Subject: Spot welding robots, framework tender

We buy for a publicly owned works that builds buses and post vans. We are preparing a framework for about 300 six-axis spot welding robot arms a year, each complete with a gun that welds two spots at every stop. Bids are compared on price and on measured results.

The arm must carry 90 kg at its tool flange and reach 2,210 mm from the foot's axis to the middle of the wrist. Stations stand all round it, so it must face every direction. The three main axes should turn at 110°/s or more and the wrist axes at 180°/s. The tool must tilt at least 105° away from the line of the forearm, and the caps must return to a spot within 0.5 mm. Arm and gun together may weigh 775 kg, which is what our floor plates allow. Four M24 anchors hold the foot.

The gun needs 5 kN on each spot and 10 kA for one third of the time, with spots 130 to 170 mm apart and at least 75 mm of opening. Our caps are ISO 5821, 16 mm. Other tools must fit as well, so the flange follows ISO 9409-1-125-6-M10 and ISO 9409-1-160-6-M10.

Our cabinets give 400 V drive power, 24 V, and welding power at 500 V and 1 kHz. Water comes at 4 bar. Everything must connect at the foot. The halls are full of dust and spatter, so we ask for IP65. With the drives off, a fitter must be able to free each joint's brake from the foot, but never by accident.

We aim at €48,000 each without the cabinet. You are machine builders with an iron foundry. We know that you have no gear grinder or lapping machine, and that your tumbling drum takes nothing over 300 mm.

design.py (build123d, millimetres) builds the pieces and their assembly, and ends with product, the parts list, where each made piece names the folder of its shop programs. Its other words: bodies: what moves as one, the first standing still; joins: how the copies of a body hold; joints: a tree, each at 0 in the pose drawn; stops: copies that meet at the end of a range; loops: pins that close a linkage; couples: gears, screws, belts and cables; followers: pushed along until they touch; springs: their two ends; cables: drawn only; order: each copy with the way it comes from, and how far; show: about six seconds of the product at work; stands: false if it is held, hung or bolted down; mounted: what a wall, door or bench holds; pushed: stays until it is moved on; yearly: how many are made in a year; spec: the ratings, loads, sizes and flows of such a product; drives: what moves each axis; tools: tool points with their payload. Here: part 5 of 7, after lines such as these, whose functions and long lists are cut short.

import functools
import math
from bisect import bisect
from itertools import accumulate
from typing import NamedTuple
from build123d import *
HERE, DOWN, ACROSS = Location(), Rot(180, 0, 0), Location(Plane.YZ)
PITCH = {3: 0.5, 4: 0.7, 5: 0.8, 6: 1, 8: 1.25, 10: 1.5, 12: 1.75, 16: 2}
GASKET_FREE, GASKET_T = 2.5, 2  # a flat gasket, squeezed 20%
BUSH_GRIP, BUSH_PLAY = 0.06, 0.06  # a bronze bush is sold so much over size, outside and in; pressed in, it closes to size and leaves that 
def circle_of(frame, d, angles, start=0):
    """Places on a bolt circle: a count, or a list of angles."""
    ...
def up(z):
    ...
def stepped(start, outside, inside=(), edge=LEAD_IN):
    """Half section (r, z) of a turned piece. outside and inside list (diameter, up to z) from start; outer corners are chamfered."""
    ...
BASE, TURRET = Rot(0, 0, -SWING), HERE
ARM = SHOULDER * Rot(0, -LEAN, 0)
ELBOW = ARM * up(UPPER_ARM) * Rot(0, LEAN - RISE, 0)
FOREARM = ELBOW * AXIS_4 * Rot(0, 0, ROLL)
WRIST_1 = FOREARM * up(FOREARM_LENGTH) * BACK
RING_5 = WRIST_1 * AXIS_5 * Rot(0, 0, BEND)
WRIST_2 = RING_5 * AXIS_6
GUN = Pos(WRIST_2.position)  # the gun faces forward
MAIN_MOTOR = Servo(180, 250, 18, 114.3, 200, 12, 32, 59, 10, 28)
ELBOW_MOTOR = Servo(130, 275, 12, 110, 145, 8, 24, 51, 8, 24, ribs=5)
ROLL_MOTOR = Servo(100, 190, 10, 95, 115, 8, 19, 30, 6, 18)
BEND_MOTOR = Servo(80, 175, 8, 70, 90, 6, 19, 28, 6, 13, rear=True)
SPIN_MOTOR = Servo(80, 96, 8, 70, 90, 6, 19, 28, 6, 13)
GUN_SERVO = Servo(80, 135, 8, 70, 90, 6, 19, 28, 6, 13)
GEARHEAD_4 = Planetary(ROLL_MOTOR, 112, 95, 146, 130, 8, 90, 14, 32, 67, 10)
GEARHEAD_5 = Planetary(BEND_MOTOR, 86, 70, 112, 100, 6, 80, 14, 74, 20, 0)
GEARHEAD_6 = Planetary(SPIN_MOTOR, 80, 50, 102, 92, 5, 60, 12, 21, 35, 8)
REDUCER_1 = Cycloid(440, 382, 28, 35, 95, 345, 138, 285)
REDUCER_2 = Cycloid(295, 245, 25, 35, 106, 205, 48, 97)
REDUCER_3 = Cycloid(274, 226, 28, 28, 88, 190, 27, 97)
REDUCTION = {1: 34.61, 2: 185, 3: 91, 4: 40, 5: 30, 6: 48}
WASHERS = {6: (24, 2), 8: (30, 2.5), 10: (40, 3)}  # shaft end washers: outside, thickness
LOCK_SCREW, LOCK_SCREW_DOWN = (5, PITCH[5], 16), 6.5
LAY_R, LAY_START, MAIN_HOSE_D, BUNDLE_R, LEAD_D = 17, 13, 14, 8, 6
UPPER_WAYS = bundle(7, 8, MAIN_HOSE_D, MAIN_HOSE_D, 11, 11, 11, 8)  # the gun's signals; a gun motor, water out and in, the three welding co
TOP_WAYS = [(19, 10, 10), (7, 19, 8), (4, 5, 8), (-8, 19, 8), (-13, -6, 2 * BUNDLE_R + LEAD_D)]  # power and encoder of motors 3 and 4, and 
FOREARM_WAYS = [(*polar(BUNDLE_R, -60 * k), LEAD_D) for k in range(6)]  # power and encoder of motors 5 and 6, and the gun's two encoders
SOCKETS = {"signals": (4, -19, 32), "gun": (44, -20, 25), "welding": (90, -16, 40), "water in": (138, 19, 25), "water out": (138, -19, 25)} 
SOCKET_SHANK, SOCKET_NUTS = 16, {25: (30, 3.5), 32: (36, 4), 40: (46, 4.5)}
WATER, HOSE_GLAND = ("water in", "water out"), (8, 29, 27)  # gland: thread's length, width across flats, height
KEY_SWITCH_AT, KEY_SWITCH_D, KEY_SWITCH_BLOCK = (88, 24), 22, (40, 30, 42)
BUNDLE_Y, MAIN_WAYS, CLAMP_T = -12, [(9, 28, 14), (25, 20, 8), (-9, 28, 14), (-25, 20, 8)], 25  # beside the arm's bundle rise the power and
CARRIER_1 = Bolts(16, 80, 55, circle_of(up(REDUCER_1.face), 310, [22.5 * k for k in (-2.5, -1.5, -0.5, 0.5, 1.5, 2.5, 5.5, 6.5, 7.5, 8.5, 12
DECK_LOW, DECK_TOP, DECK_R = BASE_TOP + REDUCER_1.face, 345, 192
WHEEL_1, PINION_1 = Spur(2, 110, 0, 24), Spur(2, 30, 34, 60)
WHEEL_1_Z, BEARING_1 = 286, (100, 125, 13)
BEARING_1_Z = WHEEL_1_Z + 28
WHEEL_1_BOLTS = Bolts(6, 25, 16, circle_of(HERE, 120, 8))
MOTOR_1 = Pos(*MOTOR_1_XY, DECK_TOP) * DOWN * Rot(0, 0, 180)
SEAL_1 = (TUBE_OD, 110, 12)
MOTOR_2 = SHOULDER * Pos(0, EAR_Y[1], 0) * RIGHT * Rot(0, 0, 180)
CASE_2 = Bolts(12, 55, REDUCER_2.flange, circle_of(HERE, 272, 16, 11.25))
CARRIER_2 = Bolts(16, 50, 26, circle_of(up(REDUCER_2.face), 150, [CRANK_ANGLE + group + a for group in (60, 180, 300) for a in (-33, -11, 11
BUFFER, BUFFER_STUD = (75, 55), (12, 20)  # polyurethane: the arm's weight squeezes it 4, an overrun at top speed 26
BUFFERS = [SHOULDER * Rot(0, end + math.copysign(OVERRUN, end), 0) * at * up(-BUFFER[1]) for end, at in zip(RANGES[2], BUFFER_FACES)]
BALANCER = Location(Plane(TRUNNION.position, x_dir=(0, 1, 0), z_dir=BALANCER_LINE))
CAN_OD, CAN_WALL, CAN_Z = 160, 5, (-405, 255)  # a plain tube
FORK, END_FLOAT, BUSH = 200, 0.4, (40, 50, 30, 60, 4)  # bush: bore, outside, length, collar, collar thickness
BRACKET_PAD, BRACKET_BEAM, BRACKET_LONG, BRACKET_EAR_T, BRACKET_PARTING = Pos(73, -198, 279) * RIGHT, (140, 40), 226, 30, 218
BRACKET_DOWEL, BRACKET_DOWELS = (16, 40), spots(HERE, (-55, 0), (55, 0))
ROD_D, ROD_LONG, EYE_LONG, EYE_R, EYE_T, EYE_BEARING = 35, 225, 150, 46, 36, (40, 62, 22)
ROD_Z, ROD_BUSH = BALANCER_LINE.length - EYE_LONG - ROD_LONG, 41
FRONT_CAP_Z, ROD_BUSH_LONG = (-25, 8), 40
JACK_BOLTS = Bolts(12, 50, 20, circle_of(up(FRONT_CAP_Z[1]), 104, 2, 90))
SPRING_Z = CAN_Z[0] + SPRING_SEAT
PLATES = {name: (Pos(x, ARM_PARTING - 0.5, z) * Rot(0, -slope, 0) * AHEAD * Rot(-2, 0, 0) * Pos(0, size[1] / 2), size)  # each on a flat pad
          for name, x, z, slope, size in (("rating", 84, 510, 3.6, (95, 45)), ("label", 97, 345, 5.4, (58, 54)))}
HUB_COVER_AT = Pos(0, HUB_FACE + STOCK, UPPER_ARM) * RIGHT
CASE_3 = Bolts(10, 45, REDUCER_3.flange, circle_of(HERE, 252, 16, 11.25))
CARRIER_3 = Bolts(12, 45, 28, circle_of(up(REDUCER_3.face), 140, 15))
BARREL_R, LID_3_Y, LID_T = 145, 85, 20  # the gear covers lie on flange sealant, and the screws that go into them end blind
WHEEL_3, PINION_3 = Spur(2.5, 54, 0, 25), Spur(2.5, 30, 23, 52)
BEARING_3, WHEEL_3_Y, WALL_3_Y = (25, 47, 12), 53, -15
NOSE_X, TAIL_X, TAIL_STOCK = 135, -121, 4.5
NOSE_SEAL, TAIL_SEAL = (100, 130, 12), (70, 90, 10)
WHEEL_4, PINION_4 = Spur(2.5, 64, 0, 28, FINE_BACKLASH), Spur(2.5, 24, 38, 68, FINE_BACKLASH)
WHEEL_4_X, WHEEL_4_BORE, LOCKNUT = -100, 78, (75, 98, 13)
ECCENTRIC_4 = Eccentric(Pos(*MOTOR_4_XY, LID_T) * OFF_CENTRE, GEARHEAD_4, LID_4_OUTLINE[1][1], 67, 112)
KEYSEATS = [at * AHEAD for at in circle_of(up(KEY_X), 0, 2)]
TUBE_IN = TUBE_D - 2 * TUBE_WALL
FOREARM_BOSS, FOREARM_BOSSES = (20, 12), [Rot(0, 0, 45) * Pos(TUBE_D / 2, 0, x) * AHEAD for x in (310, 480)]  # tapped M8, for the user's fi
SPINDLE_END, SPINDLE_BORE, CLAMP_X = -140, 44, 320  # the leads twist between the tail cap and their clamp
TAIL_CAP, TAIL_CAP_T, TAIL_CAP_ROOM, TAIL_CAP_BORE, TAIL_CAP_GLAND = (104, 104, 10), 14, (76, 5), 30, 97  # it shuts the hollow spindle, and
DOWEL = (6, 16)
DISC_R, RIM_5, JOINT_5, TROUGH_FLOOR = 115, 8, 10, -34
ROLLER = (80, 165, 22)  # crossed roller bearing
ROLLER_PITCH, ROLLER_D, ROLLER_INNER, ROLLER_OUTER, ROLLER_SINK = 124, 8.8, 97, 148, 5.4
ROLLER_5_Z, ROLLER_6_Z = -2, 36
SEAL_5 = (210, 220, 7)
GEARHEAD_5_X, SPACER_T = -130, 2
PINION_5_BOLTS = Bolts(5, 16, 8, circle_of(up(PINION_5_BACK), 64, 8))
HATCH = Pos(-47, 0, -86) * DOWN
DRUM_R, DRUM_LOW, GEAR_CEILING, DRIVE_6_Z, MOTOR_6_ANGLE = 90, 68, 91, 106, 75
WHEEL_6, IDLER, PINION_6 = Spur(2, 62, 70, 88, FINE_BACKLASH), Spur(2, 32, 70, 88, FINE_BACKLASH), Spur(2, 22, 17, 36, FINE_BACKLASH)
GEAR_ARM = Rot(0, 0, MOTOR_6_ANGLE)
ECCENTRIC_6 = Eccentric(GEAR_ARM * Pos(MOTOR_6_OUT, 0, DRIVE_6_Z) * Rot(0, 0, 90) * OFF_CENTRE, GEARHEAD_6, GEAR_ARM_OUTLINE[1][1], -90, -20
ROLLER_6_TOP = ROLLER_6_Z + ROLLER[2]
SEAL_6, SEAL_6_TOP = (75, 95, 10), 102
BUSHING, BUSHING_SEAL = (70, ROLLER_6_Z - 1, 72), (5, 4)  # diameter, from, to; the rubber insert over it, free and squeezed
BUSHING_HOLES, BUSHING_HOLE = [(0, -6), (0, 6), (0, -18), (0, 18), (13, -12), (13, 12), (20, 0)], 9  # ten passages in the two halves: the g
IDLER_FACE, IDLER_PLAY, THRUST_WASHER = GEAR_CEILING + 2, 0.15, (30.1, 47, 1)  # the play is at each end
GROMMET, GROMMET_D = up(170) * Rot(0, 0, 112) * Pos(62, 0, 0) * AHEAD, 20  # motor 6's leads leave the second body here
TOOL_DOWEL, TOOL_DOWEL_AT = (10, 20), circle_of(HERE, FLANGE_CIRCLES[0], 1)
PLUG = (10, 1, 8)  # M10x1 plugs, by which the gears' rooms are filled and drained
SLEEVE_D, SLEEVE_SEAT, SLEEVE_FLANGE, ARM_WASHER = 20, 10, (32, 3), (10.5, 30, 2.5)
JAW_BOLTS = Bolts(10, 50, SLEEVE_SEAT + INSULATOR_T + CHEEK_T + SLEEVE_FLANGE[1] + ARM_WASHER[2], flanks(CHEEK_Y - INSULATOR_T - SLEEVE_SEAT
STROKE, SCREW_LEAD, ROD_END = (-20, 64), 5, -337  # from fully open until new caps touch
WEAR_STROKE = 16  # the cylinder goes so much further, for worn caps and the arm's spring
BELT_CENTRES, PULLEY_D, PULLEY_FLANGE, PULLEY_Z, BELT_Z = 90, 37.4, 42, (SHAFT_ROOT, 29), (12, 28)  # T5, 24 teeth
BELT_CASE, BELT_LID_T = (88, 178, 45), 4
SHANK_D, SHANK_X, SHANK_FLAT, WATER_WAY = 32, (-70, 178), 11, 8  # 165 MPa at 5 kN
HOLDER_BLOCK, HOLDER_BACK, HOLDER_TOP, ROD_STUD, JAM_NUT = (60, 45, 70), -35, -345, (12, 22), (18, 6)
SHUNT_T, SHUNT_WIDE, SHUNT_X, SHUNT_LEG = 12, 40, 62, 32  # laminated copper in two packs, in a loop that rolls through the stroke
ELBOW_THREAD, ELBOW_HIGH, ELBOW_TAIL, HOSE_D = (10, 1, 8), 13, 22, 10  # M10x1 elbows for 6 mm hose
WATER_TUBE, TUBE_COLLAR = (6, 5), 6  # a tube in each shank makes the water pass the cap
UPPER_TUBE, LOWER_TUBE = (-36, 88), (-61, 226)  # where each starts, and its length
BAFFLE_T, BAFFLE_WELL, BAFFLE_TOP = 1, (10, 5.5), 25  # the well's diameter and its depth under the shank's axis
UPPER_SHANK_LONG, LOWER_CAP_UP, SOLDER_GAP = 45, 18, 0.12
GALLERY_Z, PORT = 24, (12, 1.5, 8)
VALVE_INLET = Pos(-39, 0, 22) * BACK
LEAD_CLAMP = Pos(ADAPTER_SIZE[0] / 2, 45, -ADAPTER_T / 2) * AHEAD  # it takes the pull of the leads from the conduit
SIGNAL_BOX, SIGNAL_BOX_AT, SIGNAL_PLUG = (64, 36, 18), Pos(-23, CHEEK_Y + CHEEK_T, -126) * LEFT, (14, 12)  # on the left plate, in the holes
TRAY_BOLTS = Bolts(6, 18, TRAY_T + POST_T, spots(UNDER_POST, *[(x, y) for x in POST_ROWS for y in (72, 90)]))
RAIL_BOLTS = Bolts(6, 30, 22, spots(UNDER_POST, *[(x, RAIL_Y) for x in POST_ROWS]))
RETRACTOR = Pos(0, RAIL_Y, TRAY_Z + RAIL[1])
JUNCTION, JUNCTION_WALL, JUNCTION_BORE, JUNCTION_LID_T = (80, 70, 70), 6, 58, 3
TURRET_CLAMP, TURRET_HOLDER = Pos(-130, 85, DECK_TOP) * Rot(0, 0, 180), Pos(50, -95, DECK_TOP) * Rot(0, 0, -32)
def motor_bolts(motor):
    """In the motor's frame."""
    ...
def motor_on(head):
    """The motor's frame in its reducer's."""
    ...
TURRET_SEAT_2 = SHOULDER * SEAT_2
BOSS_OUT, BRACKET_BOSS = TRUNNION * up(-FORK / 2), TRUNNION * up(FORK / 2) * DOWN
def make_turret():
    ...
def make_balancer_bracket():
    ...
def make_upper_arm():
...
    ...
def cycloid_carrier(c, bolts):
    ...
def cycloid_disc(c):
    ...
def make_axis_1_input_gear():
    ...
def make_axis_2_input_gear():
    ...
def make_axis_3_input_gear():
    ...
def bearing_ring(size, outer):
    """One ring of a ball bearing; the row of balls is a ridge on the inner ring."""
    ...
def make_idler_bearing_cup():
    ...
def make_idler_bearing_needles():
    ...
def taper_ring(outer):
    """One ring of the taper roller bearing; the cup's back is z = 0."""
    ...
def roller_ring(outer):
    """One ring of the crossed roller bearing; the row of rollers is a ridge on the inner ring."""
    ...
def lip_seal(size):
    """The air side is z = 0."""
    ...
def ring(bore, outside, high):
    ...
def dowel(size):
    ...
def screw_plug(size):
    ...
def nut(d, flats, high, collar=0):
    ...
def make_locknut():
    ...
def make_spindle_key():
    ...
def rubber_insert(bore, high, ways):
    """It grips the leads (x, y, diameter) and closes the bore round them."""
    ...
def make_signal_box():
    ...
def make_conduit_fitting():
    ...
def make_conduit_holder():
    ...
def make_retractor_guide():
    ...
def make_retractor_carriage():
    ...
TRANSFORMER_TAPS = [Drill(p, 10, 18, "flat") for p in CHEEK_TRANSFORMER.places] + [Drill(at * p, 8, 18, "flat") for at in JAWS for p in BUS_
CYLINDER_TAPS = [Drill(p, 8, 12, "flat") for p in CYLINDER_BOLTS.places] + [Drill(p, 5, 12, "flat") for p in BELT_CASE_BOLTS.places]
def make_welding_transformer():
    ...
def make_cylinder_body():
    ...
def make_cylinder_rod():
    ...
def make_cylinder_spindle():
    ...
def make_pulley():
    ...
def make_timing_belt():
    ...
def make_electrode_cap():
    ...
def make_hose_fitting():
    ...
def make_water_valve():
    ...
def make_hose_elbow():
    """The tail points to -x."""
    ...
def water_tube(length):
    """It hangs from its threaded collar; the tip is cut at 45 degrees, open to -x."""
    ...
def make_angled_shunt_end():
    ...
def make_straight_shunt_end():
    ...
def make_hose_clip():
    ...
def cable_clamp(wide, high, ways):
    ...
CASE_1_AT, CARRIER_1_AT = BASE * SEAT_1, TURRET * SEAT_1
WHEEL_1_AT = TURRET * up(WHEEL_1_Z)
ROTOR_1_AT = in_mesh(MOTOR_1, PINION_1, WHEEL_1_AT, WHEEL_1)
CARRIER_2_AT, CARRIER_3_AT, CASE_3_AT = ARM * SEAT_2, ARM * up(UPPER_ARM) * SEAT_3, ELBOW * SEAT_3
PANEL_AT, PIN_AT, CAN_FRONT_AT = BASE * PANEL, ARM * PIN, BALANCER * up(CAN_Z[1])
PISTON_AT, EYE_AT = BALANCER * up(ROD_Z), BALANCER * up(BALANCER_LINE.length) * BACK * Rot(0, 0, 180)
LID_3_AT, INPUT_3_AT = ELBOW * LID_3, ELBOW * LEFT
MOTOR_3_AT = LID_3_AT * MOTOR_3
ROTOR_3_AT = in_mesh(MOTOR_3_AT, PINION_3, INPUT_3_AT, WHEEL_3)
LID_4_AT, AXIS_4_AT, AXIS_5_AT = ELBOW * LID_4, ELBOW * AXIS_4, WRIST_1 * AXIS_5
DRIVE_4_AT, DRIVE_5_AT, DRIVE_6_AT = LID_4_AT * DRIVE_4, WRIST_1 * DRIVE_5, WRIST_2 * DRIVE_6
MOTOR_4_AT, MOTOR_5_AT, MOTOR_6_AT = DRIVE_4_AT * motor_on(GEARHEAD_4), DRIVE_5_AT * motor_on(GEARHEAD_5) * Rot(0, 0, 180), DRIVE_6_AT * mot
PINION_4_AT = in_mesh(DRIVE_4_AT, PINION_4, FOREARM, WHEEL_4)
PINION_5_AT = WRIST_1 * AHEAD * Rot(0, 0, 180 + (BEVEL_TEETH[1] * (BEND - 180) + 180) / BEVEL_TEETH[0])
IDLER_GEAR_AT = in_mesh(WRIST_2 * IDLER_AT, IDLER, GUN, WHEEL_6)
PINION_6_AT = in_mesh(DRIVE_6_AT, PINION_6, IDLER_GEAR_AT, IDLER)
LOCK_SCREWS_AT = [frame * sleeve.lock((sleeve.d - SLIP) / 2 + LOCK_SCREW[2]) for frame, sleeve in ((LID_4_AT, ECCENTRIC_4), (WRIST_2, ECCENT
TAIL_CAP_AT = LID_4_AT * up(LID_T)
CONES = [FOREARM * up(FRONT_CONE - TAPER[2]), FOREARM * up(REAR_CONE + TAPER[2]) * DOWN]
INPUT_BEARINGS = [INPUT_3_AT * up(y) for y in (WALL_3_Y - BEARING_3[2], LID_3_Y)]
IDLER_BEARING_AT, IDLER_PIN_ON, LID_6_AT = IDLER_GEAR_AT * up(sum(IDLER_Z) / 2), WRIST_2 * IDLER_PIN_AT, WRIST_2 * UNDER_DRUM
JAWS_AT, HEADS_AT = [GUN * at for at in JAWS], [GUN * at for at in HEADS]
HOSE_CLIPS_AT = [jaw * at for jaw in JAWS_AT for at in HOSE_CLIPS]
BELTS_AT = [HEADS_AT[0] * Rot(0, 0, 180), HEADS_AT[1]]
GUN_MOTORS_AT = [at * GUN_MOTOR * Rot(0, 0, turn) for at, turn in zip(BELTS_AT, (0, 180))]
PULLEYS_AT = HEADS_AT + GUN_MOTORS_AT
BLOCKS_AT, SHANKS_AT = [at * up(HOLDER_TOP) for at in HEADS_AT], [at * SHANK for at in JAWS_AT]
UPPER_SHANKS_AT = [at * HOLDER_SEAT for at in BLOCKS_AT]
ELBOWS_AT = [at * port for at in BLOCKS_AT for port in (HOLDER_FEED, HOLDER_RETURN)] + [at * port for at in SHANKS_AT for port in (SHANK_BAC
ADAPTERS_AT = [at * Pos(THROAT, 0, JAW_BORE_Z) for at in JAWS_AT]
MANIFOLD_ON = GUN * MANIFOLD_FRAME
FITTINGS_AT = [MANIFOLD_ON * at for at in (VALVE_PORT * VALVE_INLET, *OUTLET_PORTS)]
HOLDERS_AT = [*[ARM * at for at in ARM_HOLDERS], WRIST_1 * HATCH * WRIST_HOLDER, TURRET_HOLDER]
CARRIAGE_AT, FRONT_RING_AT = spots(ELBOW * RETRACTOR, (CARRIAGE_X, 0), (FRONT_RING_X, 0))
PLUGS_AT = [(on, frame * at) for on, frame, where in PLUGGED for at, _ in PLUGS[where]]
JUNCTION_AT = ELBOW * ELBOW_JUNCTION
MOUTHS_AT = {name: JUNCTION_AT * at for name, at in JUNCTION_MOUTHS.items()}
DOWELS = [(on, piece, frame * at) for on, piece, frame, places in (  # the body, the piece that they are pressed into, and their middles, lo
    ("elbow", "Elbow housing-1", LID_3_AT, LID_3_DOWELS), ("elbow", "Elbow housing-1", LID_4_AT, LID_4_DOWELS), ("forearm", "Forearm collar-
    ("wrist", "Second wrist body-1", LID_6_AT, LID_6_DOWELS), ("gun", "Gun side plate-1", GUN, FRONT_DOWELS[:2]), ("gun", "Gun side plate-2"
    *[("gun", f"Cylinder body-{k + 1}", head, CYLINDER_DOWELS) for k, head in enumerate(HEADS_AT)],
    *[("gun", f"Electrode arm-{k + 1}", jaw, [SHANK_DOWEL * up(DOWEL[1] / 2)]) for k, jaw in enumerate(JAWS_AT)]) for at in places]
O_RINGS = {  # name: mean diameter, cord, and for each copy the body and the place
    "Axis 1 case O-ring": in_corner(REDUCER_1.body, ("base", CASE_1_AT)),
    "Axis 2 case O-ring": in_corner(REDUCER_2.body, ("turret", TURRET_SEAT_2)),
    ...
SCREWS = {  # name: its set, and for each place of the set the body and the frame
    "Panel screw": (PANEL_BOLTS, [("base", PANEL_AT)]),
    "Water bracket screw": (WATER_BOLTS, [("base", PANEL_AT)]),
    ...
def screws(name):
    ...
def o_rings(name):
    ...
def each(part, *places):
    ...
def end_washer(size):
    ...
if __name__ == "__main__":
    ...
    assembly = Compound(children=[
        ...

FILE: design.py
        CARRIER_1_AT * cycloid_carrier(REDUCER_1, CARRIER_1),  # Axis 1 reducer carrier-1
        *each(cycloid_disc(REDUCER_1), *[CARRIER_1_AT * up(z) for z in cycloid_levels(REDUCER_1)[0]]),  # Axis 1 cycloid disc

        WHEEL_1_AT * make_axis_1_input_gear(),  # Axis 1 input gear-1
        WHEEL_1_AT * make_centre_gear(),  # Centre gear-1
        up(BEARING_1_Z) * bearing_ring(BEARING_1, False),  # Centre bearing inner ring-1
        up(BEARING_1_Z) * bearing_ring(BEARING_1, True),  # Centre bearing outer ring-1
        TURRET * make_turret(),  # Turret-1
        up(DECK_TOP - 0.5) * DOWN * lip_seal(SEAL_1),  # Axis 1 seal-1
        *each(stator(MAIN_MOTOR), MOTOR_1, MOTOR_2),  # Main motor stator
        *each(brake(MAIN_MOTOR), MOTOR_1, MOTOR_2),  # Main motor brake
        *each(encoder(MAIN_MOTOR), MOTOR_1, MOTOR_2),  # Main motor encoder
        *each(rotor(MAIN_MOTOR), ROTOR_1_AT, MOTOR_2),  # Main motor rotor
        ROTOR_1_AT * make_axis_1_pinion(),  # Axis 1 pinion-1
        *each(end_washer(10), ROTOR_1_AT * up(PINION_1.z1), PINION_4_AT * up(PINION_4.z1)),  # End washer M10
        TURRET_SEAT_2 * cycloid_case(REDUCER_2, CASE_2),  # Axis 2 reducer case-1
        CARRIER_2_AT * cycloid_carrier(REDUCER_2, CARRIER_2),  # Axis 2 reducer carrier-1
        *each(cycloid_disc(REDUCER_2), *[CARRIER_2_AT * up(z) for z in cycloid_levels(REDUCER_2)[0]]),  # Axis 2 cycloid disc
        MOTOR_2 * make_axis_2_input_gear(),  # Axis 2 input gear-1
        *each(round_piece(stepped(-BUFFER_STUD[1], [(BUFFER_STUD[0], 0), BUFFER], edge=1)), *BUFFERS),  # Rubber buffer
        ARM * make_upper_arm(),  # Upper arm-1
        ARM * HUB_COVER_AT * make_hub_cover(),  # Hub cover-1
        ARM * PLATES["rating"][0] * make_rating_plate(),  # Rating plate-1
        ARM * PLATES["label"][0] * make_label_plate(),  # Label plate-1
        PIN_AT * make_balancer_pin(),  # Balancer pin-1
        PIN_AT * up(EYE_BEARING[2] / 2) * make_pin_keeper(),  # Pin keeper-1
        PIN_AT * up(-EYE_BEARING[2] / 2) * bearing_ring(EYE_BEARING, False),  # Eye bearing inner ring-1
        PIN_AT * up(-EYE_BEARING[2] / 2) * bearing_ring(EYE_BEARING, True),  # Eye bearing outer ring-1
        EYE_AT * make_balancer_eye(),  # Balancer eye-1
        PISTON_AT * up(ROD_LONG + 25) * round_piece(stepped(-50, [(16, 0)])),  # Rod stud-1
        PISTON_AT * make_balancer_rod(),  # Balancer rod-1
        PISTON_AT * make_spring_plate(),  # Spring plate-1
        BALANCER * up(SPRING_Z) * make_balancer_spring(),  # Balancer spring-1
        BALANCER * up(SPRING_Z) * make_inner_spring(),  # Inner spring-1
        BALANCER * make_balancer_can(),  # Balancer can-1
        BALANCER * up(CAN_Z[0]) * make_balancer_rear_cap(),  # Balancer rear cap-1
        CAN_FRONT_AT * make_balancer_front_cap(),  # Balancer front cap-1
        CAN_FRONT_AT * up(FRONT_CAP_Z[0]) * ring(ROD_D + BUSH_PLAY + BUSH_GRIP, ROD_BUSH + BUSH_GRIP, ROD_BUSH_LONG),  # Rod bush-1
        *each(nut(JACK_BOLTS.d, *JAM_NUT), *[CAN_FRONT_AT * at for at in JACK_BOLTS.places]),  # Jack nut
        BALANCER * make_trunnion(),  # Trunnion-1
        *each(round_piece(stepped(-BUSH[2], [(BUSH[1] + BUSH_GRIP, 0), BUSH[3:]], [(BUSH[0] + BUSH_GRIP, BUSH[4])])), BOSS_OUT, BRACKET_BOSS),  # Trunnion bush
        BRACKET_PAD * make_balancer_bracket(),  # Balancer bracket-1
        *each(dowel(BRACKET_DOWEL), *[BRACKET_PAD * at * up(-BRACKET_DOWEL[1] / 2) for at in BRACKET_DOWELS]),  # Bracket dowel
        CASE_3_AT * cycloid_case(REDUCER_3, CASE_3),  # Axis 3 reducer case-1
        CARRIER_3_AT * cycloid_carrier(REDUCER_3, CARRIER_3),  # Axis 3 reducer carrier-1
        *each(cycloid_disc(REDUCER_3), *[CARRIER_3_AT * up(z) for z in cycloid_levels(REDUCER_3)[0]]),  # Axis 3 cycloid disc
        INPUT_3_AT * make_axis_3_input_gear(),  # Axis 3 input gear-1
        *each(bearing_ring(BEARING_3, False), *INPUT_BEARINGS),  # Input bearing inner ring
        *each(bearing_ring(BEARING_3, True), *INPUT_BEARINGS),  # Input bearing outer ring
        INPUT_3_AT * up(WHEEL_3_Y) * make_axis_3_gear(),  # Axis 3 gear-1
        ELBOW * make_elbow_housing(),  # Elbow housing-1
        LID_3_AT * make_axis_3_gear_cover(),  # Axis 3 gear cover-1
        LID_3_AT * make_motor_guard(),  # Motor guard-1
        MOTOR_3_AT * stator(ELBOW_MOTOR),  # Axis 3 motor stator-1
        MOTOR_3_AT * brake(ELBOW_MOTOR),  # Axis 3 motor brake-1
        MOTOR_3_AT * encoder(ELBOW_MOTOR),  # Axis 3 motor encoder-1
        ROTOR_3_AT * rotor(ELBOW_MOTOR),  # Axis 3 motor rotor-1
        ROTOR_3_AT * make_axis_3_pinion(),  # Axis 3 pinion-1
        *each(end_washer(8), ROTOR_3_AT * up(PINION_3.z1), PINION_6_AT * up(PINION_6.z1)),  # End washer M8
        LID_4_AT * make_axis_4_gear_cover(),  # Axis 4 gear cover-1
        *each(dowel(DOWEL), *[at * up(-DOWEL[1] / 2) for _, _, at in DOWELS]),  # Dowel
        LID_4_AT * ECCENTRIC_4.at * make_axis_4_eccentric(),  # Axis 4 eccentric-1
        *each(screw_plug(LOCK_SCREW), *LOCK_SCREWS_AT),  # Eccentric set screw
        DRIVE_4_AT * gearhead_housing(GEARHEAD_4),  # Axis 4 reducer case-1
        PINION_4_AT * gearhead_carrier(GEARHEAD_4),  # Axis 4 reducer carrier-1
        MOTOR_4_AT * gearhead_sun(GEARHEAD_4),  # Axis 4 input gear-1
        MOTOR_4_AT * stator(ROLL_MOTOR),  # Axis 4 motor stator-1
        MOTOR_4_AT * brake(ROLL_MOTOR),  # Axis 4 motor brake-1
        MOTOR_4_AT * encoder(ROLL_MOTOR),  # Axis 4 motor encoder-1
        MOTOR_4_AT * rotor(ROLL_MOTOR),  # Axis 4 motor rotor-1
        PINION_4_AT * make_axis_4_pinion(),  # Axis 4 pinion-1
        FOREARM * up(WHEEL_4_X) * make_axis_4_gear(),  # Axis 4 gear-1
        *each(make_spindle_key(), *[FOREARM * at for at in KEYSEATS]),  # Spindle key
        FOREARM * up(WHEEL_4_X - LOCKNUT[2]) * make_locknut(),  # Locknut-1
        *each(taper_ring(False), *CONES),  # Forearm bearing inner ring
        *each(taper_ring(True), *CONES),  # Forearm bearing outer ring
        AXIS_4_AT * up(NOSE_X - 0.5) * DOWN * lip_seal(NOSE_SEAL),  # Nose seal-1
        LID_4_AT * up(LID_T - 0.5) * DOWN * lip_seal(TAIL_SEAL),  # Tail seal-1
        FOREARM * make_forearm_spindle(),  # Forearm spindle-1
        FOREARM * make_forearm_tube(),  # Forearm tube-1
        *each(make_forearm_boss(), *[FOREARM * at for at in FOREARM_BOSSES]),  # Forearm boss
        FOREARM * up(CLAMP_X) * rubber_insert(TUBE_IN, CLAMP_T, FOREARM_WAYS),  # Forearm cable clamp-1
        FOREARM * up(SPINDLE_END) * round_piece(stepped(-3, [(SPINDLE_BORE + 10, 0), (SPINDLE_BORE, 12)], [(26, 12)], 1)),  # Spindle bush-1
        TAIL_CAP_AT * make_tail_cap(),  # Tail cap-1
        FOREARM * up(TAIL_X - LID_T - TAIL_CAP_T) * rubber_insert(TAIL_CAP_BORE, TAIL_CAP_T - TAIL_CAP_ROOM[1], FOREARM_WAYS),  # Tail grommet-1
        FOREARM * make_forearm_collar(),  # Forearm collar-1
        WRIST_1 * make_first_wrist_body(),  # First wrist body-1
        WRIST_1 * HATCH * make_wrist_cover(),  # Wrist cover-1
        DRIVE_5_AT * make_mesh_spacer(),  # Mesh spacer-1
        DRIVE_5_AT * gearhead_housing(GEARHEAD_5),  # Axis 5 reducer case-1
        PINION_5_AT * up(GEARHEAD_5_X) * gearhead_carrier(GEARHEAD_5),  # Axis 5 reducer carrier-1
        MOTOR_5_AT * gearhead_sun(GEARHEAD_5),  # Axis 5 input gear-1
        MOTOR_5_AT * stator(BEND_MOTOR),  # Axis 5 motor stator-1
        MOTOR_5_AT * brake(BEND_MOTOR),  # Axis 5 motor brake-1
        MOTOR_5_AT * encoder(BEND_MOTOR),  # Axis 5 motor encoder-1
        MOTOR_5_AT * rotor(BEND_MOTOR),  # Axis 5 motor rotor-1
        PINION_5_AT * make_bevel_pinion(),  # Bevel pinion-1
        RING_5 * make_bevel_ring_gear(),  # Bevel ring gear-1
        *each(roller_ring(False), AXIS_5_AT * up(ROLLER_5_Z), GUN * up(ROLLER_6_Z)),  # Crossed roller inner ring
        *each(roller_ring(True), RING_5 * up(ROLLER_5_Z), WRIST_2 * GEAR_ARM * up(ROLLER_6_TOP) * DOWN),  # Crossed roller outer ring
        AXIS_5_AT * up(RIM_5) * DOWN * lip_seal(SEAL_5),  # Axis 5 seal-1
        AXIS_5_AT * make_cable_sleeve(),  # Cable sleeve-1
        WRIST_2 * make_second_wrist_body(),  # Second wrist body-1
        LID_6_AT * make_axis_6_gear_cover(),  # Axis 6 gear cover-1
        WRIST_2 * up(SEAL_6_TOP) * DOWN * lip_seal(SEAL_6),  # Axis 6 seal-1
        WRIST_2 * ECCENTRIC_6.at * make_axis_6_eccentric(),  # Axis 6 eccentric-1
        DRIVE_6_AT * gearhead_housing(GEARHEAD_6),  # Axis 6 reducer case-1
        PINION_6_AT * gearhead_carrier(GEARHEAD_6),  # Axis 6 reducer carrier-1
        MOTOR_6_AT * gearhead_sun(GEARHEAD_6),  # Axis 6 input gear-1
        MOTOR_6_AT * stator(SPIN_MOTOR),  # Axis 6 motor stator-1
        MOTOR_6_AT * brake(SPIN_MOTOR),  # Axis 6 motor brake-1
        MOTOR_6_AT * encoder(SPIN_MOTOR),  # Axis 6 motor encoder-1
        MOTOR_6_AT * rotor(SPIN_MOTOR),  # Axis 6 motor rotor-1
        PINION_6_AT * make_axis_6_pinion(),  # Axis 6 pinion-1
        IDLER_GEAR_AT * make_idler_gear(),  # Idler gear-1
        IDLER_PIN_ON * make_idler_pin(),  # Idler pin-1
        IDLER_PIN_ON * up(DRIVE_6_Z) * end_washer(6),  # End washer M6-1
        *each(ring(*THRUST_WASHER), IDLER_GEAR_AT * up(IDLER_FACE) * DOWN, IDLER_GEAR_AT * up(DRUM_LOW)),  # Thrust washer
        IDLER_BEARING_AT * make_idler_bearing_cup(),  # Idler bearing cup-1
        IDLER_BEARING_AT * make_idler_bearing_needles(),  # Idler bearing needles-1
        WRIST_2 * GROMMET * up(-12) * rubber_insert(GROMMET_D, 18, [(0, 3.5 * side, LEAD_D) for side in SIDES]),  # Wrist grommet-1
        GUN * up((BUSHING_TOP + BUSHING[2] - BUSHING_SEAL[0]) / 2) * rubber_insert(BUSHING[0], BUSHING_SEAL[0], [(*at, LEAD_D) for at in BUSHING_HOLES[:2]]),  # Flange grommet-1
        GUN * make_axis_6_gear(),  # Axis 6 gear-1
        *each(make_cable_bushing_half(), *circle_of(GUN, 0, 2)),  # Cable bushing half
        GUN * make_tool_flange(),  # Tool flange-1
        GUN * make_centring_ring(),  # Centring ring-1
        GUN * TOOL_DOWEL_AT[0] * up(-TOOL_DOWEL[1] / 2) * dowel(TOOL_DOWEL),  # Tool dowel-1
        GUN * make_gun_adapter(),  # Gun adapter-1
        *each(make_gun_side_plate(), *[GUN * at for at in CHEEKS]),  # Gun side plate
        GUN * make_gun_front_plate(),  # Gun front plate-1
        GUN * make_welding_transformer(),  # Welding transformer-1
        *each(make_arm_insulator(), *[GUN * at for at in INSULATORS]),  # Arm insulator
        *each(make_insulating_bush(), *[at * up(-ARM_WASHER[2] - SLEEVE_FLANGE[1]) for at in JAW_BOLTS.heads(GUN)]),  # Insulating bush
        *each(ring(*ARM_WASHER), *[at * up(-ARM_WASHER[2]) for at in JAW_BOLTS.heads(GUN)]),  # Arm washer
        *each(make_electrode_arm(), *JAWS_AT),  # Electrode arm
        *each(make_bus_bar(), *JAWS_AT),  # Bus bar
        *each(make_hose_clip(), *HOSE_CLIPS_AT),  # Hose clip
        *each(make_lower_shank(), *SHANKS_AT),  # Lower shank
        *each(water_tube(LOWER_TUBE[1]), *[at * up(LOWER_TUBE[0]) * DOWN for at in SHANKS_AT]),  # Lower water tube
        *each(screw_plug(ELBOW_THREAD), *[at * up(SHANK_X[1]) for at in SHANKS_AT]),  # Shank plug
        *each(make_water_baffle(), *[at * ACROSS * up(-BAFFLE_T / 2) for at in ADAPTERS_AT]),  # Water baffle
        *each(make_cap_adapter(), *ADAPTERS_AT),  # Cap adapter
        *each(make_cylinder_body(), *HEADS_AT),  # Cylinder body
        *each(make_cylinder_rod(), *HEADS_AT),  # Cylinder rod
        *each(make_cylinder_spindle(), *HEADS_AT),  # Cylinder spindle
        *each(make_belt_case(), *BELTS_AT),  # Belt case
        *each(make_belt_case_lid(), *[at * up(BELT_CASE[2]) for at in BELTS_AT]),  # Belt case lid
        *each(stator(GUN_SERVO), *GUN_MOTORS_AT),  # Gun motor stator
        *each(brake(GUN_SERVO), *GUN_MOTORS_AT),  # Gun motor brake
        *each(encoder(GUN_SERVO), *GUN_MOTORS_AT),  # Gun motor encoder
        *each(rotor(GUN_SERVO), *GUN_MOTORS_AT),  # Gun motor rotor
        *each(make_pulley(), *PULLEYS_AT),  # Pulley
        *each(make_pulley_flange(), *[at * up(PULLEY_Z[1]) for at in PULLEYS_AT]),  # Pulley flange
        *each(make_timing_belt(), *BELTS_AT),  # Timing belt
        *each(nut(ROD_STUD[0], *JAM_NUT), *BLOCKS_AT),  # Jam nut
        *each(make_electrode_holder(), *BLOCKS_AT),  # Electrode holder
        *each(water_tube(UPPER_TUBE[1]), *[at * up(UPPER_TUBE[0]) for at in BLOCKS_AT]),  # Upper water tube
        *each(make_hose_elbow(), *ELBOWS_AT),  # Hose elbow
        *each(make_straight_shunt_end(), *BLOCKS_AT),  # Straight shunt end
        *each(make_angled_shunt_end(), *JAWS_AT),  # Angled shunt end
        GUN * LEAD_CLAMP * cable_clamp(58, 60, UPPER_WAYS),  # Gun cable clamp-1
        GUN * SIGNAL_BOX_AT * make_signal_box(),  # Signal box-1
        *each(make_upper_shank(), *UPPER_SHANKS_AT),  # Upper shank
        *each(make_electrode_cap(), *[at * up(UPPER_SHANK_LONG + 1) for at in UPPER_SHANKS_AT], *[at * up(LOWER_CAP_UP) for at in ADAPTERS_AT]),  # Electrode cap
        MANIFOLD_ON * make_water_manifold(),  # Water manifold-1
        *each(make_hose_fitting(), *FITTINGS_AT),  # Hose fitting
        MANIFOLD_ON * VALVE_PORT * make_water_valve(),  # Water valve-1
        MANIFOLD_ON * GALLERY_END * screw_plug(PORT),  # Gallery plug-1
        ELBOW * make_tray_post(),  # Tray post-1
        ELBOW * make_cable_tray(),  # Cable tray-1
        ELBOW * make_conduit_rail(),  # Conduit rail-1
        *each(nut(6, 10, 5.2, 1.8), *[ELBOW * at * DOWN for at in TRAY_BOLTS.places + RAIL_BOLTS.places]),  # Post nut
        ELBOW * RETRACTOR * make_retractor_guide(),  # Retractor guide-1
        CARRIAGE_AT * make_retractor_carriage(),  # Retractor carriage-1
        *each(make_conduit_holder(), *HOLDERS_AT),  # Conduit holder
        TURRET_CLAMP * cable_clamp(68, 44, [(0, x, d) for x, _, d in MAIN_WAYS]),  # Turret cable clamp-1
        JUNCTION_AT * make_junction_box(),  # Junction box-1
        JUNCTION_AT * up(JUNCTION[2] + (GASKET_T - GASKET_FREE) / 2) * make_junction_gasket(),  # Junction gasket-1
        JUNCTION_AT * up(JUNCTION[2] + GASKET_T) * make_junction_lid(),  # Junction lid-1
        MOUTHS_AT["rear"] * make_conduit_fitting(),  # Conduit fitting-1
        MOUTHS_AT["front"] * up(-JUNCTION_WALL) * rubber_insert(JUNCTION_BORE, JUNCTION_WALL, UPPER_WAYS),  # Hose grommet-1
        MOUTHS_AT["top"] * up(-JUNCTION_WALL) * rubber_insert(JUNCTION_BORE, JUNCTION_WALL, TOP_WAYS),  # Lead grommet-1
        *each(screw_plug(PLUG), *[at for _, at in PLUGS_AT]),  # Grease plug
        *o_rings("Axis 1 case O-ring"),  # Axis 1 case O-ring
        *o_rings("Axis 2 case O-ring"),  # Axis 2 case O-ring
        *o_rings("Axis 3 case O-ring"),  # Axis 3 case O-ring
        *o_rings("Pilot O-ring"),  # Pilot O-ring
        *o_rings("Axis 5 case O-ring"),  # Axis 5 case O-ring
        *o_rings("Axis 6 case O-ring"),  # Axis 6 case O-ring
        *o_rings("Axis 4 eccentric O-ring"),  # Axis 4 eccentric O-ring
        *o_rings("Axis 6 eccentric O-ring"),  # Axis 6 eccentric O-ring
        *o_rings("Conduit O-ring"),  # Conduit O-ring
        *o_rings("Tail cap O-ring"),  # Tail cap O-ring
        *o_rings("Wrist O-ring"),  # Wrist O-ring
        *o_rings("Hatch O-ring"),  # Hatch O-ring
        *o_rings("Idler O-ring"),  # Idler O-ring
        *o_rings("Axis 6 bearing O-ring"),  # Axis 6 bearing O-ring
        *o_rings("Turret O-ring"),  # Turret O-ring
        *o_rings("Arm O-ring"),  # Arm O-ring
        *o_rings("Motor O-ring"),  # Motor O-ring
        *screws("Panel screw"),  # Panel screw
        *screws("Water bracket screw"),  # Water bracket screw
        *screws("Bottom cover screw"),  # Bottom cover screw
        *screws("Board screw"),  # Board screw
        *screws("Motor socket screw"),  # Motor socket screw
        *screws("Battery screw"),  # Battery screw
        *screws("Earth screw"),  # Earth screw
        *screws("Cable tube screw"),  # Cable tube screw
        *screws("Axis 1 case screw"),  # Axis 1 case screw
        *screws("Turret screw"),  # Turret screw
        *screws("Neck screw"),  # Neck screw
        *screws("Centre gear screw"),  # Centre gear screw
        *screws("Main motor screw"),  # Main motor screw
        *screws("Axis 1 pinion screw"),  # Axis 1 pinion screw
        *screws("Axis 2 input screw"),  # Axis 2 input screw
        *screws("Axis 2 case screw"),  # Axis 2 case screw
        *screws("Shoulder screw"),  # Shoulder screw
        *screws("Balancer cap screw"),  # Balancer cap screw
        *screws("Jack screw"),  # Jack screw
        *screws("Spring plate screw"),  # Spring plate screw
        *screws("Bracket screw"),  # Bracket screw
        *screws("Pin keeper screw"),  # Pin keeper screw
        *screws("Axis 3 case screw"),  # Axis 3 case screw
        *screws("Elbow screw"),  # Elbow screw
        *screws("Hub cover screw"),  # Hub cover screw
        *screws("Axis 3 cover screw"),  # Axis 3 cover screw
        *screws("Axis 3 motor screw"),  # Axis 3 motor screw
        *screws("Axis 3 pinion screw"),  # Axis 3 pinion screw
        *screws("Guard screw"),  # Guard screw
        *screws("Axis 4 cover screw"),  # Axis 4 cover screw
        *screws("Tail cap screw"),  # Tail cap screw
        *screws("Axis 4 reducer screw"),  # Axis 4 reducer screw
        *screws("Axis 4 motor screw"),  # Axis 4 motor screw
        *screws("Axis 4 pinion screw"),  # Axis 4 pinion screw
        *screws("Wrist screw"),  # Wrist screw
        *screws("Axis 5 reducer screw"),  # Axis 5 reducer screw
        *screws("Axis 5 motor screw"),  # Axis 5 motor screw
        *screws("Bevel pinion screw"),  # Bevel pinion screw
        *screws("Axis 5 inner screw"),  # Axis 5 inner screw
        *screws("Axis 5 outer screw"),  # Axis 5 outer screw
        *screws("Bevel ring screw"),  # Bevel ring screw
        *screws("Wrist cover screw"),  # Wrist cover screw
        *screws("Axis 6 outer screw"),  # Axis 6 outer screw
        *screws("Axis 6 cover screw"),  # Axis 6 cover screw
        *screws("Idler screw"),  # Idler screw
        *screws("Axis 6 reducer screw"),  # Axis 6 reducer screw
        *screws("Axis 6 motor screw"),  # Axis 6 motor screw
        *screws("Axis 6 pinion screw"),  # Axis 6 pinion screw
        *screws("Axis 6 gear screw"),  # Axis 6 gear screw
        *screws("Flange screw"),  # Flange screw
        *screws("Centring ring screw"),  # Centring ring screw
        *screws("Bushing screw"),  # Bushing screw
        *screws("Gun screw"),  # Gun screw
        *screws("Side plate screw"),  # Side plate screw
        *screws("Front plate screw"),  # Front plate screw
        *screws("Transformer screw"),  # Transformer screw
        *screws("Electrode arm screw"),  # Electrode arm screw
        *screws("Bus bar screw"),  # Bus bar screw
        *screws("Shank screw"),  # Shank screw
        *screws("Hose clip screw"),  # Hose clip screw
        *screws("Pole screw"),  # Pole screw
        *screws("Shunt screw"),  # Shunt screw
        *screws("Gun clamp screw"),  # Gun clamp screw
        *screws("Cylinder screw"),  # Cylinder screw
        *screws("Belt case screw"),  # Belt case screw
        *screws("Belt lid screw"),  # Belt lid screw
        *screws("Gun motor screw"),  # Gun motor screw
        *screws("Pulley screw"),  # Pulley screw
        *screws("Manifold screw"),  # Manifold screw
        *screws("Signal box screw"),  # Signal box screw
        *screws("Post screw"),  # Post screw

        *screws("Tray screw"),  # Tray screw
        *screws("Rail screw"),  # Rail screw
        *screws("Retractor screw"),  # Retractor screw
        *screws("Holder screw"),  # Holder screw
        *screws("Turret clamp screw"),  # Turret clamp screw
        *screws("Junction screw"),  # Junction screw
        *screws("Conduit fitting screw"),  # Conduit fitting screw
        *screws("Junction lid screw"),  # Junction lid screw
    ])


# ---------------------------------------------------------------- pieces, bodies and joints

RED, IRON, GEAR_STEEL, ALUMINIUM, MILD, S355 = "#e5271f paint", "ductile iron", "case-hardening steel 16MnCr5", "aluminium 6061-T6", "mild steel S235", "structural steel S355"


def made(material, finish, *names):
    return {name: {"folder": name.lower().replace(" ", "_"), "material": material, "finish": finish} for name in names}


def point(at):
    return [round(v, 3) for v in at.position]


def way(at):
    return [round(v, 6) for v in at.z_axis.direction]


def thread(at, d, length, male=False, pitch=None):
    return {"male": male, "d": d, "pitch": pitch or PITCH[d], "from": point(at), "to": point(at * up(-length))}


def stem(size):
    """The male thread (diameter, pitch, length) of a fitting."""
    return thread(HERE, size[0], size[2], True, size[1])


def bought(name, material, finish, grams, threads=()):
    return {"bought": name, "material": material, "finish": finish, "grams": round(grams), **({"threads": list(threads)} if threads else {})}


def servo(name, m, rating, kg, finish, cap):
    unit = f"AC servo motor 400 V {rating}, {m.square} flange, with 24 V spring brake, absolute encoder, thermistor and keyed plugs" + " on its end" * m.rear
    return {f"{name} stator": bought(unit, "aluminium, iron and copper", finish, 560 * kg), f"{name} brake": bought(unit, "steel", "black paint", 180 * kg),
            f"{name} encoder": bought(unit, "aluminium", cap, 40 * kg), f"{name} rotor": bought(unit, "steel", "steel", 220 * kg, [thread(up(m.tip), m.end_screw, 2.2 * m.end_screw)])}


def cycloidal(axis, unit, kg, input_grams, bolts, input_threads=()):
    return {f"Axis {axis} reducer case": bought(unit, "alloy steel", RED, 340 * kg), f"Axis {axis} cycloid disc": bought(unit, "bearing steel", "ground steel", 110 * kg),
            f"Axis {axis} reducer carrier": bought(unit, "alloy steel", "blackened steel", 405 * kg, [thread(p, bolts.d, bolts.length - bolts.grip + 4) for p in bolts.places]),
            f"Axis {axis} input gear": bought(unit, "alloy steel", "ground steel", input_grams, input_threads)}


def planetary(axis, head, torque, kg, output_threads=()):
    unit = f"planetary reducer {REDUCTION[axis]} to 1, {torque} N m, 1 arcmin, taper roller bearings, {'splined shaft' if head.end_screw else 'flange'} output"
    return {f"Axis {axis} reducer case": bought(unit, "steel", "blackened steel", 600 * kg, [thread(motor_on(head) * p, head.motor.screw, 12) for p in motor_bolts(head.motor).places]),
            f"Axis {axis} reducer carrier": bought(unit, "alloy steel", "ground steel", 340 * kg, output_threads or [thread(up(head.tip), head.end_screw, 2.2 * head.end_screw)]),
            f"Axis {axis} input gear": bought(unit, "alloy steel", "ground steel", 140)}


def bearing(name, unit, grams, threads=(), inner=0.45):
    return {f"{name} inner ring": bought(unit, "bearing steel", "ground steel", inner * grams, threads), f"{name} outer ring": bought(unit, "bearing steel", "ground steel", (1 - inner) * grams)}


def seal(size, grams):
    return bought("rotary shaft seal {} x {} x {}, FKM".format(*size), "rubber FKM", "black rubber", grams)


CYLINDER_UNIT = f"electric cylinder with roller screw 20 x 5, {STROKE[1] - STROKE[0] + WEAR_STROKE} stroke, 5 kN, insulated rod"
KEY_SWITCH_UNIT = "panel key switch 22 mm, 2 positions, spring return, 1 NO, 10 A, IP66"
PIECES = {
    **made(IRON, RED, "Base", "Turret", "Upper arm", "Elbow housing", "First wrist body", "Second wrist body", "Balancer bracket"),
    **made(GEAR_STEEL, "ground steel", "Centre gear", "Axis 1 pinion", "Axis 3 gear", "Axis 3 pinion", "Axis 4 gear", "Axis 4 pinion", "Axis 6 gear", "Idler gear", "Axis 6 pinion", "Bevel pinion", "Bevel ring gear", "Idler pin"),
    **made(S355, RED, "Forearm spindle", "Forearm tube", "Forearm boss", "Trunnion", "Forearm collar", "Balancer can", "Balancer rear cap", "Balancer front cap", "Balancer eye", "Pin keeper", "Motor guard", "Tray post"),
    **made(S355, "steel", "Spring plate", "Cable tube", "Axis 4 eccentric", "Axis 6 eccentric"),
    **made(S355, "zinc steel", "Stop rocker"),
    **made("alloy steel 42CrMo4", "steel", "Balancer pin", "Stop dog"),
    **made("hardened shaft steel", "ground steel", "Balancer rod"),
    **made("spring steel", "steel", "Balancer spring", "Inner spring"),
    **made("steel C45", "blackened steel", "Tool flange", "Centring ring"),
    **made(MILD, "zinc steel", "Connector panel", "Water bracket", "Pulley flange"),
    **made("aluminium 5052-H32", "aluminium", "Cable tray", "Bottom cover", "Rating plate"),
    **made("aluminium 5052-H32", "white paint", "Label plate"),
    **made(ALUMINIUM, "black paint", "Junction box", "Junction lid"),
    **made(MILD, "ground steel", "Mesh spacer"),
    **made(ALUMINIUM, RED, "Hub cover", "Wrist cover", "Axis 3 gear cover", "Axis 4 gear cover", "Axis 6 gear cover", "Tail cap"),
    **made(ALUMINIUM, "aluminium", "Gun adapter", "Gun front plate", "Electrode arm", "Belt case", "Belt case lid", "Water manifold", "Cable sleeve"),
    **made(ALUMINIUM, "#4d4a63 paint", "Gun side plate"),
    **made(ALUMINIUM, "#dcd93c paint", "Conduit rail"),
    **made("copper", "copper", "Bus bar"),
    **made("copper CuCr1Zr", "copper", "Lower shank", "Upper shank", "Cap adapter"),  # ISO 5182 A2/2, bought drawn and aged
    **made("brass C360", "brass", "Electrode holder"),
    **made("brass C260", "brass", "Water baffle"),
    **made("phenolic laminate", "brown plastic", "Arm insulator", "Insulating bush"),
    **made("acetal (POM)", "black plastic", "Cable bushing half"),
    **made("rubber NBR", "black rubber", "Panel gasket", "Bottom gasket", "Junction gasket"),
    **made("silicone", "clear", "Button membrane"),
    **made("FR4", "green plastic", "Brake release board"),
    **servo("Main motor", MAIN_MOTOR, "8.5 kW 27 N m, to 4000 rpm", 26, RED, RED),
    **servo("Axis 3 motor", ELBOW_MOTOR, "7 kW 22 N m, to 5000 rpm", 18, "aluminium", "grey paint"),
    **servo("Axis 4 motor", ROLL_MOTOR, "2 kW 6.4 N m, to 5000 rpm", 6.5, "black paint", "black paint"),
    **servo("Axis 5 motor", BEND_MOTOR, "1.3 kW 4.1 N m, to 5000 rpm", 4.2, "black paint", "black paint"),
    **servo("Axis 6 motor", SPIN_MOTOR, "1.1 kW 1.8 N m, to 6000 rpm", 2.3, "#3c3d44 paint", "#34479a paint"),
    **servo("Gun motor", GUN_SERVO, "1 kW 3.2 N m, to 5000 rpm", 3.3, "#4a4868 paint", "black paint"),
    **cycloidal(1, "hollow cycloidal reducer, size 320, 35.61 to 1, 3136 N m", 79.5, 2780, CARRIER_1, [thread(p, 6, 12) for p in WHEEL_1_BOLTS.places]),
    **cycloidal(2, "cycloidal reducer, size 380, 185 to 1, 3724 N m", 44, 950, CARRIER_2),
    **cycloidal(3, "cycloidal reducer, size 280, 91 to 1, 2800 N m", 33, 1010, CARRIER_3),
    **planetary(4, GEARHEAD_4, 260, 6),
    **planetary(5, GEARHEAD_5, 130, 2.9, [thread(up(-GEARHEAD_5_X) * p, 5, 11) for p in PINION_5_BOLTS.places]),
    **planetary(6, GEARHEAD_6, 90, 1.9),
    **bearing("Centre bearing", "deep groove ball bearing 61820 C3, 100 x 125 x 13", 310),
    **bearing("Input bearing", "deep groove ball bearing 6005 C3, 25 x 47 x 12", 80),
    **{f"Idler bearing {part}": bought("drawn cup needle bearing HK3020, 30 x 37 x 20", "bearing steel", "steel", grams) for part, grams in (("cup", 21), ("needles", 18))},
    **bearing("Eye bearing", "needle roller bearing NA4908-2RS C3, 40 x 62 x 22", 230),
    **bearing("Forearm bearing", "taper roller bearing 32016, 80 x 125 x 29", 1270, inner=0.76),
    **bearing("Crossed roller", "sealed bolted crossed roller bearing 80 x 165 x 22, static 50.9 kN", 2600, [thread(p, 5, ROLLER[2]) for p in circle_of(up(ROLLER[2]), ROLLER_INNER, 10)]),
    "Axis 1 seal": seal(SEAL_1, 80), "Nose seal": seal(NOSE_SEAL, 120), "Tail seal": seal(TAIL_SEAL, 55), "Axis 5 seal": seal(SEAL_5, 45), "Axis 6 seal": seal(SEAL_6, 55),
    "Thrust washer": bought("hardened thrust washer AS 3047, 30 x 47 x 1", "bearing steel", "steel", 8),
    "Cylinder body": bought(CYLINDER_UNIT, "aluminium", "aluminium", 3400, [thread(h.at, h.d, h.depth) for h in CYLINDER_TAPS]),
    "Cylinder rod": bought(CYLINDER_UNIT, "steel", "chrome", 1150, [thread(up(ROD_END), *ROD_STUD, male=True)]),
    "Cylinder spindle": bought(CYLINDER_UNIT, "steel", "ground steel", 900, [thread(up(GUN_SERVO.tip), 6, 2.2 * 6)]),
    "Welding transformer": bought("welding transformer with rectifier, 1 kHz, 500 V to 9 V, 90 kVA, with water block, hose couplings and thermal switch", "copper and iron in resin", "white paint", 28000, [thread(h.at, h.d, h.depth) for h in TRANSFORMER_TAPS]),
    "Pulley": bought("timing pulley T5, 24 teeth, 16 mm belt, bore 19, keyway", "aluminium", "aluminium", 50),
    "Timing belt": bought("timing belt T5, 16 wide, endless, 300 long", "rubber", "black rubber", 12),
    "Electrode cap": bought("electrode cap ISO 5821 B0 16 x 20, CuCrZr", "copper", "copper", 22),
    "Hose fitting": bought("brass hose fitting M12x1.5, straight", "brass", "brass", 50, [stem(PORT)]),
    "Water valve": bought("solenoid water valve with flow switch, 24 V 6 W, M12x1.5", "brass and plastic", "#2f6fc4 plastic", 420, [stem(PORT), thread(VALVE_INLET, PORT[0], PORT[2] + 3, pitch=PORT[1])]),
    "Hose elbow": bought("brass hose elbow with long neck, M10x1, for 6 mm hose, with clip", "brass", "brass", 20, [stem(ELBOW_THREAD)]),
    "Hose clip": bought("nylon hose clip with foot, for 10 mm", "PA6", "white plastic", 2),
    "Shank plug": bought("brass screw plug M10x1, hexagon socket 5", "brass", "brass", 4, [stem(ELBOW_THREAD)]),
    "Gallery plug": bought("brass screw plug M12x1.5, hexagon socket 6", "brass", "brass", 6, [stem(PORT)]),
    **{f"{name} water tube": bought(f"electrode water tube 6 x 0.5 with collar M10x1, {size[1]} long", "brass", "brass", 3 + size[1] / 14, [stem((*ELBOW_THREAD[:2], TUBE_COLLAR))]) for name, size in (("Upper", UPPER_TUBE), ("Lower", LOWER_TUBE))},
    **{f"{name} shunt end": bought(f"laminated copper shunt {SHUNT_T} x {SHUNT_WIDE} in two packs: its {name.lower()} press-welded end", "copper", "copper", grams) for name, grams in (("Straight", 125), ("Angled", 385))},
    "Gun cable clamp": bought("hinged cable clamp with slit rubber insert, eight ways", "PA6", "black plastic", 75),
    "Turret cable clamp": bought("hinged cable clamp with slit rubber insert, four ways", "PA6", "black plastic", 75),
    "Signal box": bought("passive distribution box 24 V 4 A, IP67, with two keyed M12 sockets and a trunk plug", "PA6", "black plastic", 70),
    **{f"Retractor {part}": bought("conduit retraction unit for 54 mm conduit, 360 travel, with return spring in its guide", "aluminium and PA6", "black plastic", grams) for part, grams in (("guide", 450), ("carriage", 150))},
    "Conduit holder": bought("hinged conduit holder with ribbed gripping insert, for 54 mm corrugated conduit", "PA6", "black plastic", 190),
    "Conduit fitting": bought("flanged straight fitting with locking ribs and seal, for 54 mm corrugated conduit, IP66", "PA6", "black plastic", 30),
    "Motor socket": bought("modular heavy rectangular connector size 24 B in its bulkhead housing, coded, 6 x 70 A, 3 x 40 A, 16 x 16 A and earth, 500 V, IP65", "aluminium", "grey paint", 380),
    "Hose gland": bought("brass cable gland M25x1.5 for 11 to 16, IP68", "brass", "nickel", 73, [thread(HERE, SOCKETS[WATER[0]][2], HOSE_GLAND[0], True, 1.5)]),
    **{name: bought(unit, "brass", finish, grams, [thread(HERE, SOCKETS[place][2], SOCKET_SHANK, True, 1.5)]) for name, place, unit, finish, grams in (
        ("Signal socket", "signals", "keyed 37-pole signal connector M32, 60 V 8 A, IP67", "nickel", 160),
        ("Panel socket", "gun", "keyed hybrid panel connector M25, six poles 630 V 8 A, earth and a screened signal insert, IP67", "nickel", 100),
        ("Welding socket", "welding", "keyed three-pole panel connector M40, 630 V 150 A, IP67", "nickel", 280),
        ("Water bulkhead", "water in", "bulkhead water coupling M25, bore 10", "brass", 120))},
    **{name: bought(f"jam nut of an M{d} panel connector", "brass", "nickel", grams, [thread(up(SOCKET_NUTS[d][1]), d, SOCKET_NUTS[d][1], pitch=1.5)])
       for name, d, grams in (("Signal socket nut", 32, 12), ("Socket nut", 25, 9), ("Welding socket nut", 40, 22))},
    "Key switch head": bought(KEY_SWITCH_UNIT, "zinc alloy", "chrome", 70, [thread(HERE, KEY_SWITCH_D, SOCKET_SHANK, True, 1.5)]),
    "Key switch block": bought(KEY_SWITCH_UNIT, "PA6", "black plastic", 35, [thread(HERE, KEY_SWITCH_D, SOCKET_SHANK, pitch=1.5)]),
    "Encoder converter": bought("switching converter 24 V to 5 V, 2 A, potted, with pins for soldering", "copper and iron in resin", "black plastic", 5),
    "Encoder battery": bought("encoder backup battery box 3.6 V, fused", "ABS", "black plastic", 60, [thread(Pos(x, 0, 0), 4, 9) for x in (-20, 20)]),
    "Earth lug": bought("ring cable lug DIN 46234 8-10", "copper", "zinc steel", 4),
    "Earth lock washer": bought("serrated lock washer DIN 6798 A 8.4", "spring steel", "zinc steel", 1),
    "Cable clamp": bought("slit rubber cable clamp insert for an 80 bore, 22 ways", "rubber EPDM", "black rubber", 110),
    "Forearm cable clamp": bought("slit rubber cable clamp insert for a 114 bore, six ways", "rubber EPDM", "black rubber", 280),
    "Spindle bush": bought("slit rubber grommet 26 x 44", "rubber EPDM", "black rubber", 20),
    "Tail grommet": bought("slit rubber grommet for a 30 bore, six ways, IP65", "rubber EPDM", "black rubber", 6),
    "Wrist grommet": bought("slit rubber grommet for a 20 bore, two ways", "rubber EPDM", "black rubber", 6),
    "Flange grommet": bought("slit rubber grommet for a 70 bore, two ways", "rubber NBR", "black rubber", 22),
    **{f"{name} grommet": bought(f"slit rubber grommet for a 58 bore, {ways}", "rubber EPDM", "black rubber", grams) for name, ways, grams in (("Hose", "eight ways", 13), ("Lead", "five ways", 14))},
    **{name: bought(f"O-ring {0.99 * (d - cord):.0f} x {cord:g}, NBR 70", "rubber NBR", "black rubber", max(1, 0.003 * d * cord ** 2)) for name, (d, cord, _) in O_RINGS.items()},
    "Lifting eye": bought("eye bolt DIN 580 M16", "steel", RED, 280, [thread(HERE, 16, 24, True)]),
    "Rubber buffer": bought("polyurethane stop buffer 75 x 55 with stud M12, 95 Shore A, 2 kJ", "polyurethane rubber", "black rubber", 380, [thread(HERE, *BUFFER_STUD, True)]),
    "Stop sleeve": bought("polyurethane sleeve 49 x 100 x 52, 95 Shore A", "polyurethane rubber", "black rubber", 380),
    "Rocker pin": bought("hardened dowel pin ISO 8734, 25 m6 x 60", "hardened steel", "ground steel", 230),
    "Grease plug": bought("headless grease plug M10x1 with sealing coat, hexagon socket 5", "steel", "zinc steel", 4, [stem(PLUG)]),
    "Locknut": bought("self-locking bearing locknut KMK15, M75x2", "steel", "steel", 300, [thread(up(LOCKNUT[2]), LOCKNUT[0], LOCKNUT[2], pitch=2)]),
    "Spindle key": bought("parallel key DIN 6885 A 22 x 14 x 50", "steel", "steel", 110),
    "Trunnion bush": bought("flanged bronze bush with graphite plugs 40 x 50 x 34", "bronze", "bronze", 230),
    "Rod bush": bought("bronze bush with graphite plugs 35 x 41 x 40", "bronze", "bronze", 125),
    "Board spacer": bought("spacer sleeve 3.2 x 6 x 9.5", "PA6", "white plastic", 1),
    **{f"End washer M{d}": bought(f"large washer M{d}, {size[0]} x {size[1]}", "steel", "zinc steel", 0.0057 * size[0] ** 2 * size[1]) for d, size in WASHERS.items()},
    "Rod stud": {"bought": "ROD M16x50"}, "Dowel": {"bought": "ISO2338 6x16"}, "Tool dowel": {"bought": "ISO2338 10x20"}, "Bracket dowel": {"bought": "ISO2338 16x40"},
    "Arm washer": bought("large washer ISO 7093 M10, 30 x 2.5", "steel", "zinc steel", 12),
    "Battery washer": {"bought": "NYLON M4"}, "Jam nut": {"bought": "ISO4035 M12"}, "Jack nut": {"bought": "ISO4035 M12"}, "Post nut": {"bought": "ISO7040 M6"}, "Eccentric set screw": {"bought": "ISO4026 M5x16"},
    **{name: {"bought": f"ISO4762 M{bolts.d}x{bolts.length}"} for name, (bolts, _) in SCREWS.items()},
}
for painted in ("Axis 2 case screw", "Axis 3 case screw", "Shoulder screw", "Pin keeper screw", "Hub cover screw", "Wrist screw"):
    PIECES[painted]["finish"] = RED


def one(*names, k=1):
    return [f"{name}-{k}" for name in names]


def copies(name, *numbers):
    return [f"{name}-{k}" for k in numbers]


def fixed(motor, k=1):
    return one(f"{motor} stator", f"{motor} brake", f"{motor} encoder", k=k)


def carrier(axis):
    return [f"Axis {axis} reducer carrier-1", *copies(f"Axis {axis} cycloid disc", 1, 2)]


HANDS = (("right", 1), ("left", 2))
BODIES = {
    "base": [],
    "turret": [*one("Turret", "Centre bearing outer ring", "Axis 1 seal", "Axis 2 reducer case", "Turret cable clamp", "Balancer bracket", "Stop dog"), *carrier(1), *fixed("Main motor"), *fixed("Main motor", 2),
               *copies("Rubber buffer", 1, 2), *copies("Trunnion bush", 1, 2), *copies("Bracket dowel", 1, 2), "Conduit holder-4"],
    "stop rocker": one("Stop rocker"),
    "centre gear": one("Centre gear", "Axis 1 input gear", "Centre bearing inner ring"),
    "rotor 1": one("Main motor rotor", "Axis 1 pinion", "End washer M10"),
    "upper arm": [*one("Upper arm", "Hub cover", "Rating plate", "Label plate", "Balancer pin", "Pin keeper", "Eye bearing inner ring", "Stop sleeve"), "Stop dog-2", *carrier(2), *carrier(3), *copies("Conduit holder", 1, 2)],
    "rotor 2": ["Main motor rotor-2", "Axis 2 input gear-1"],
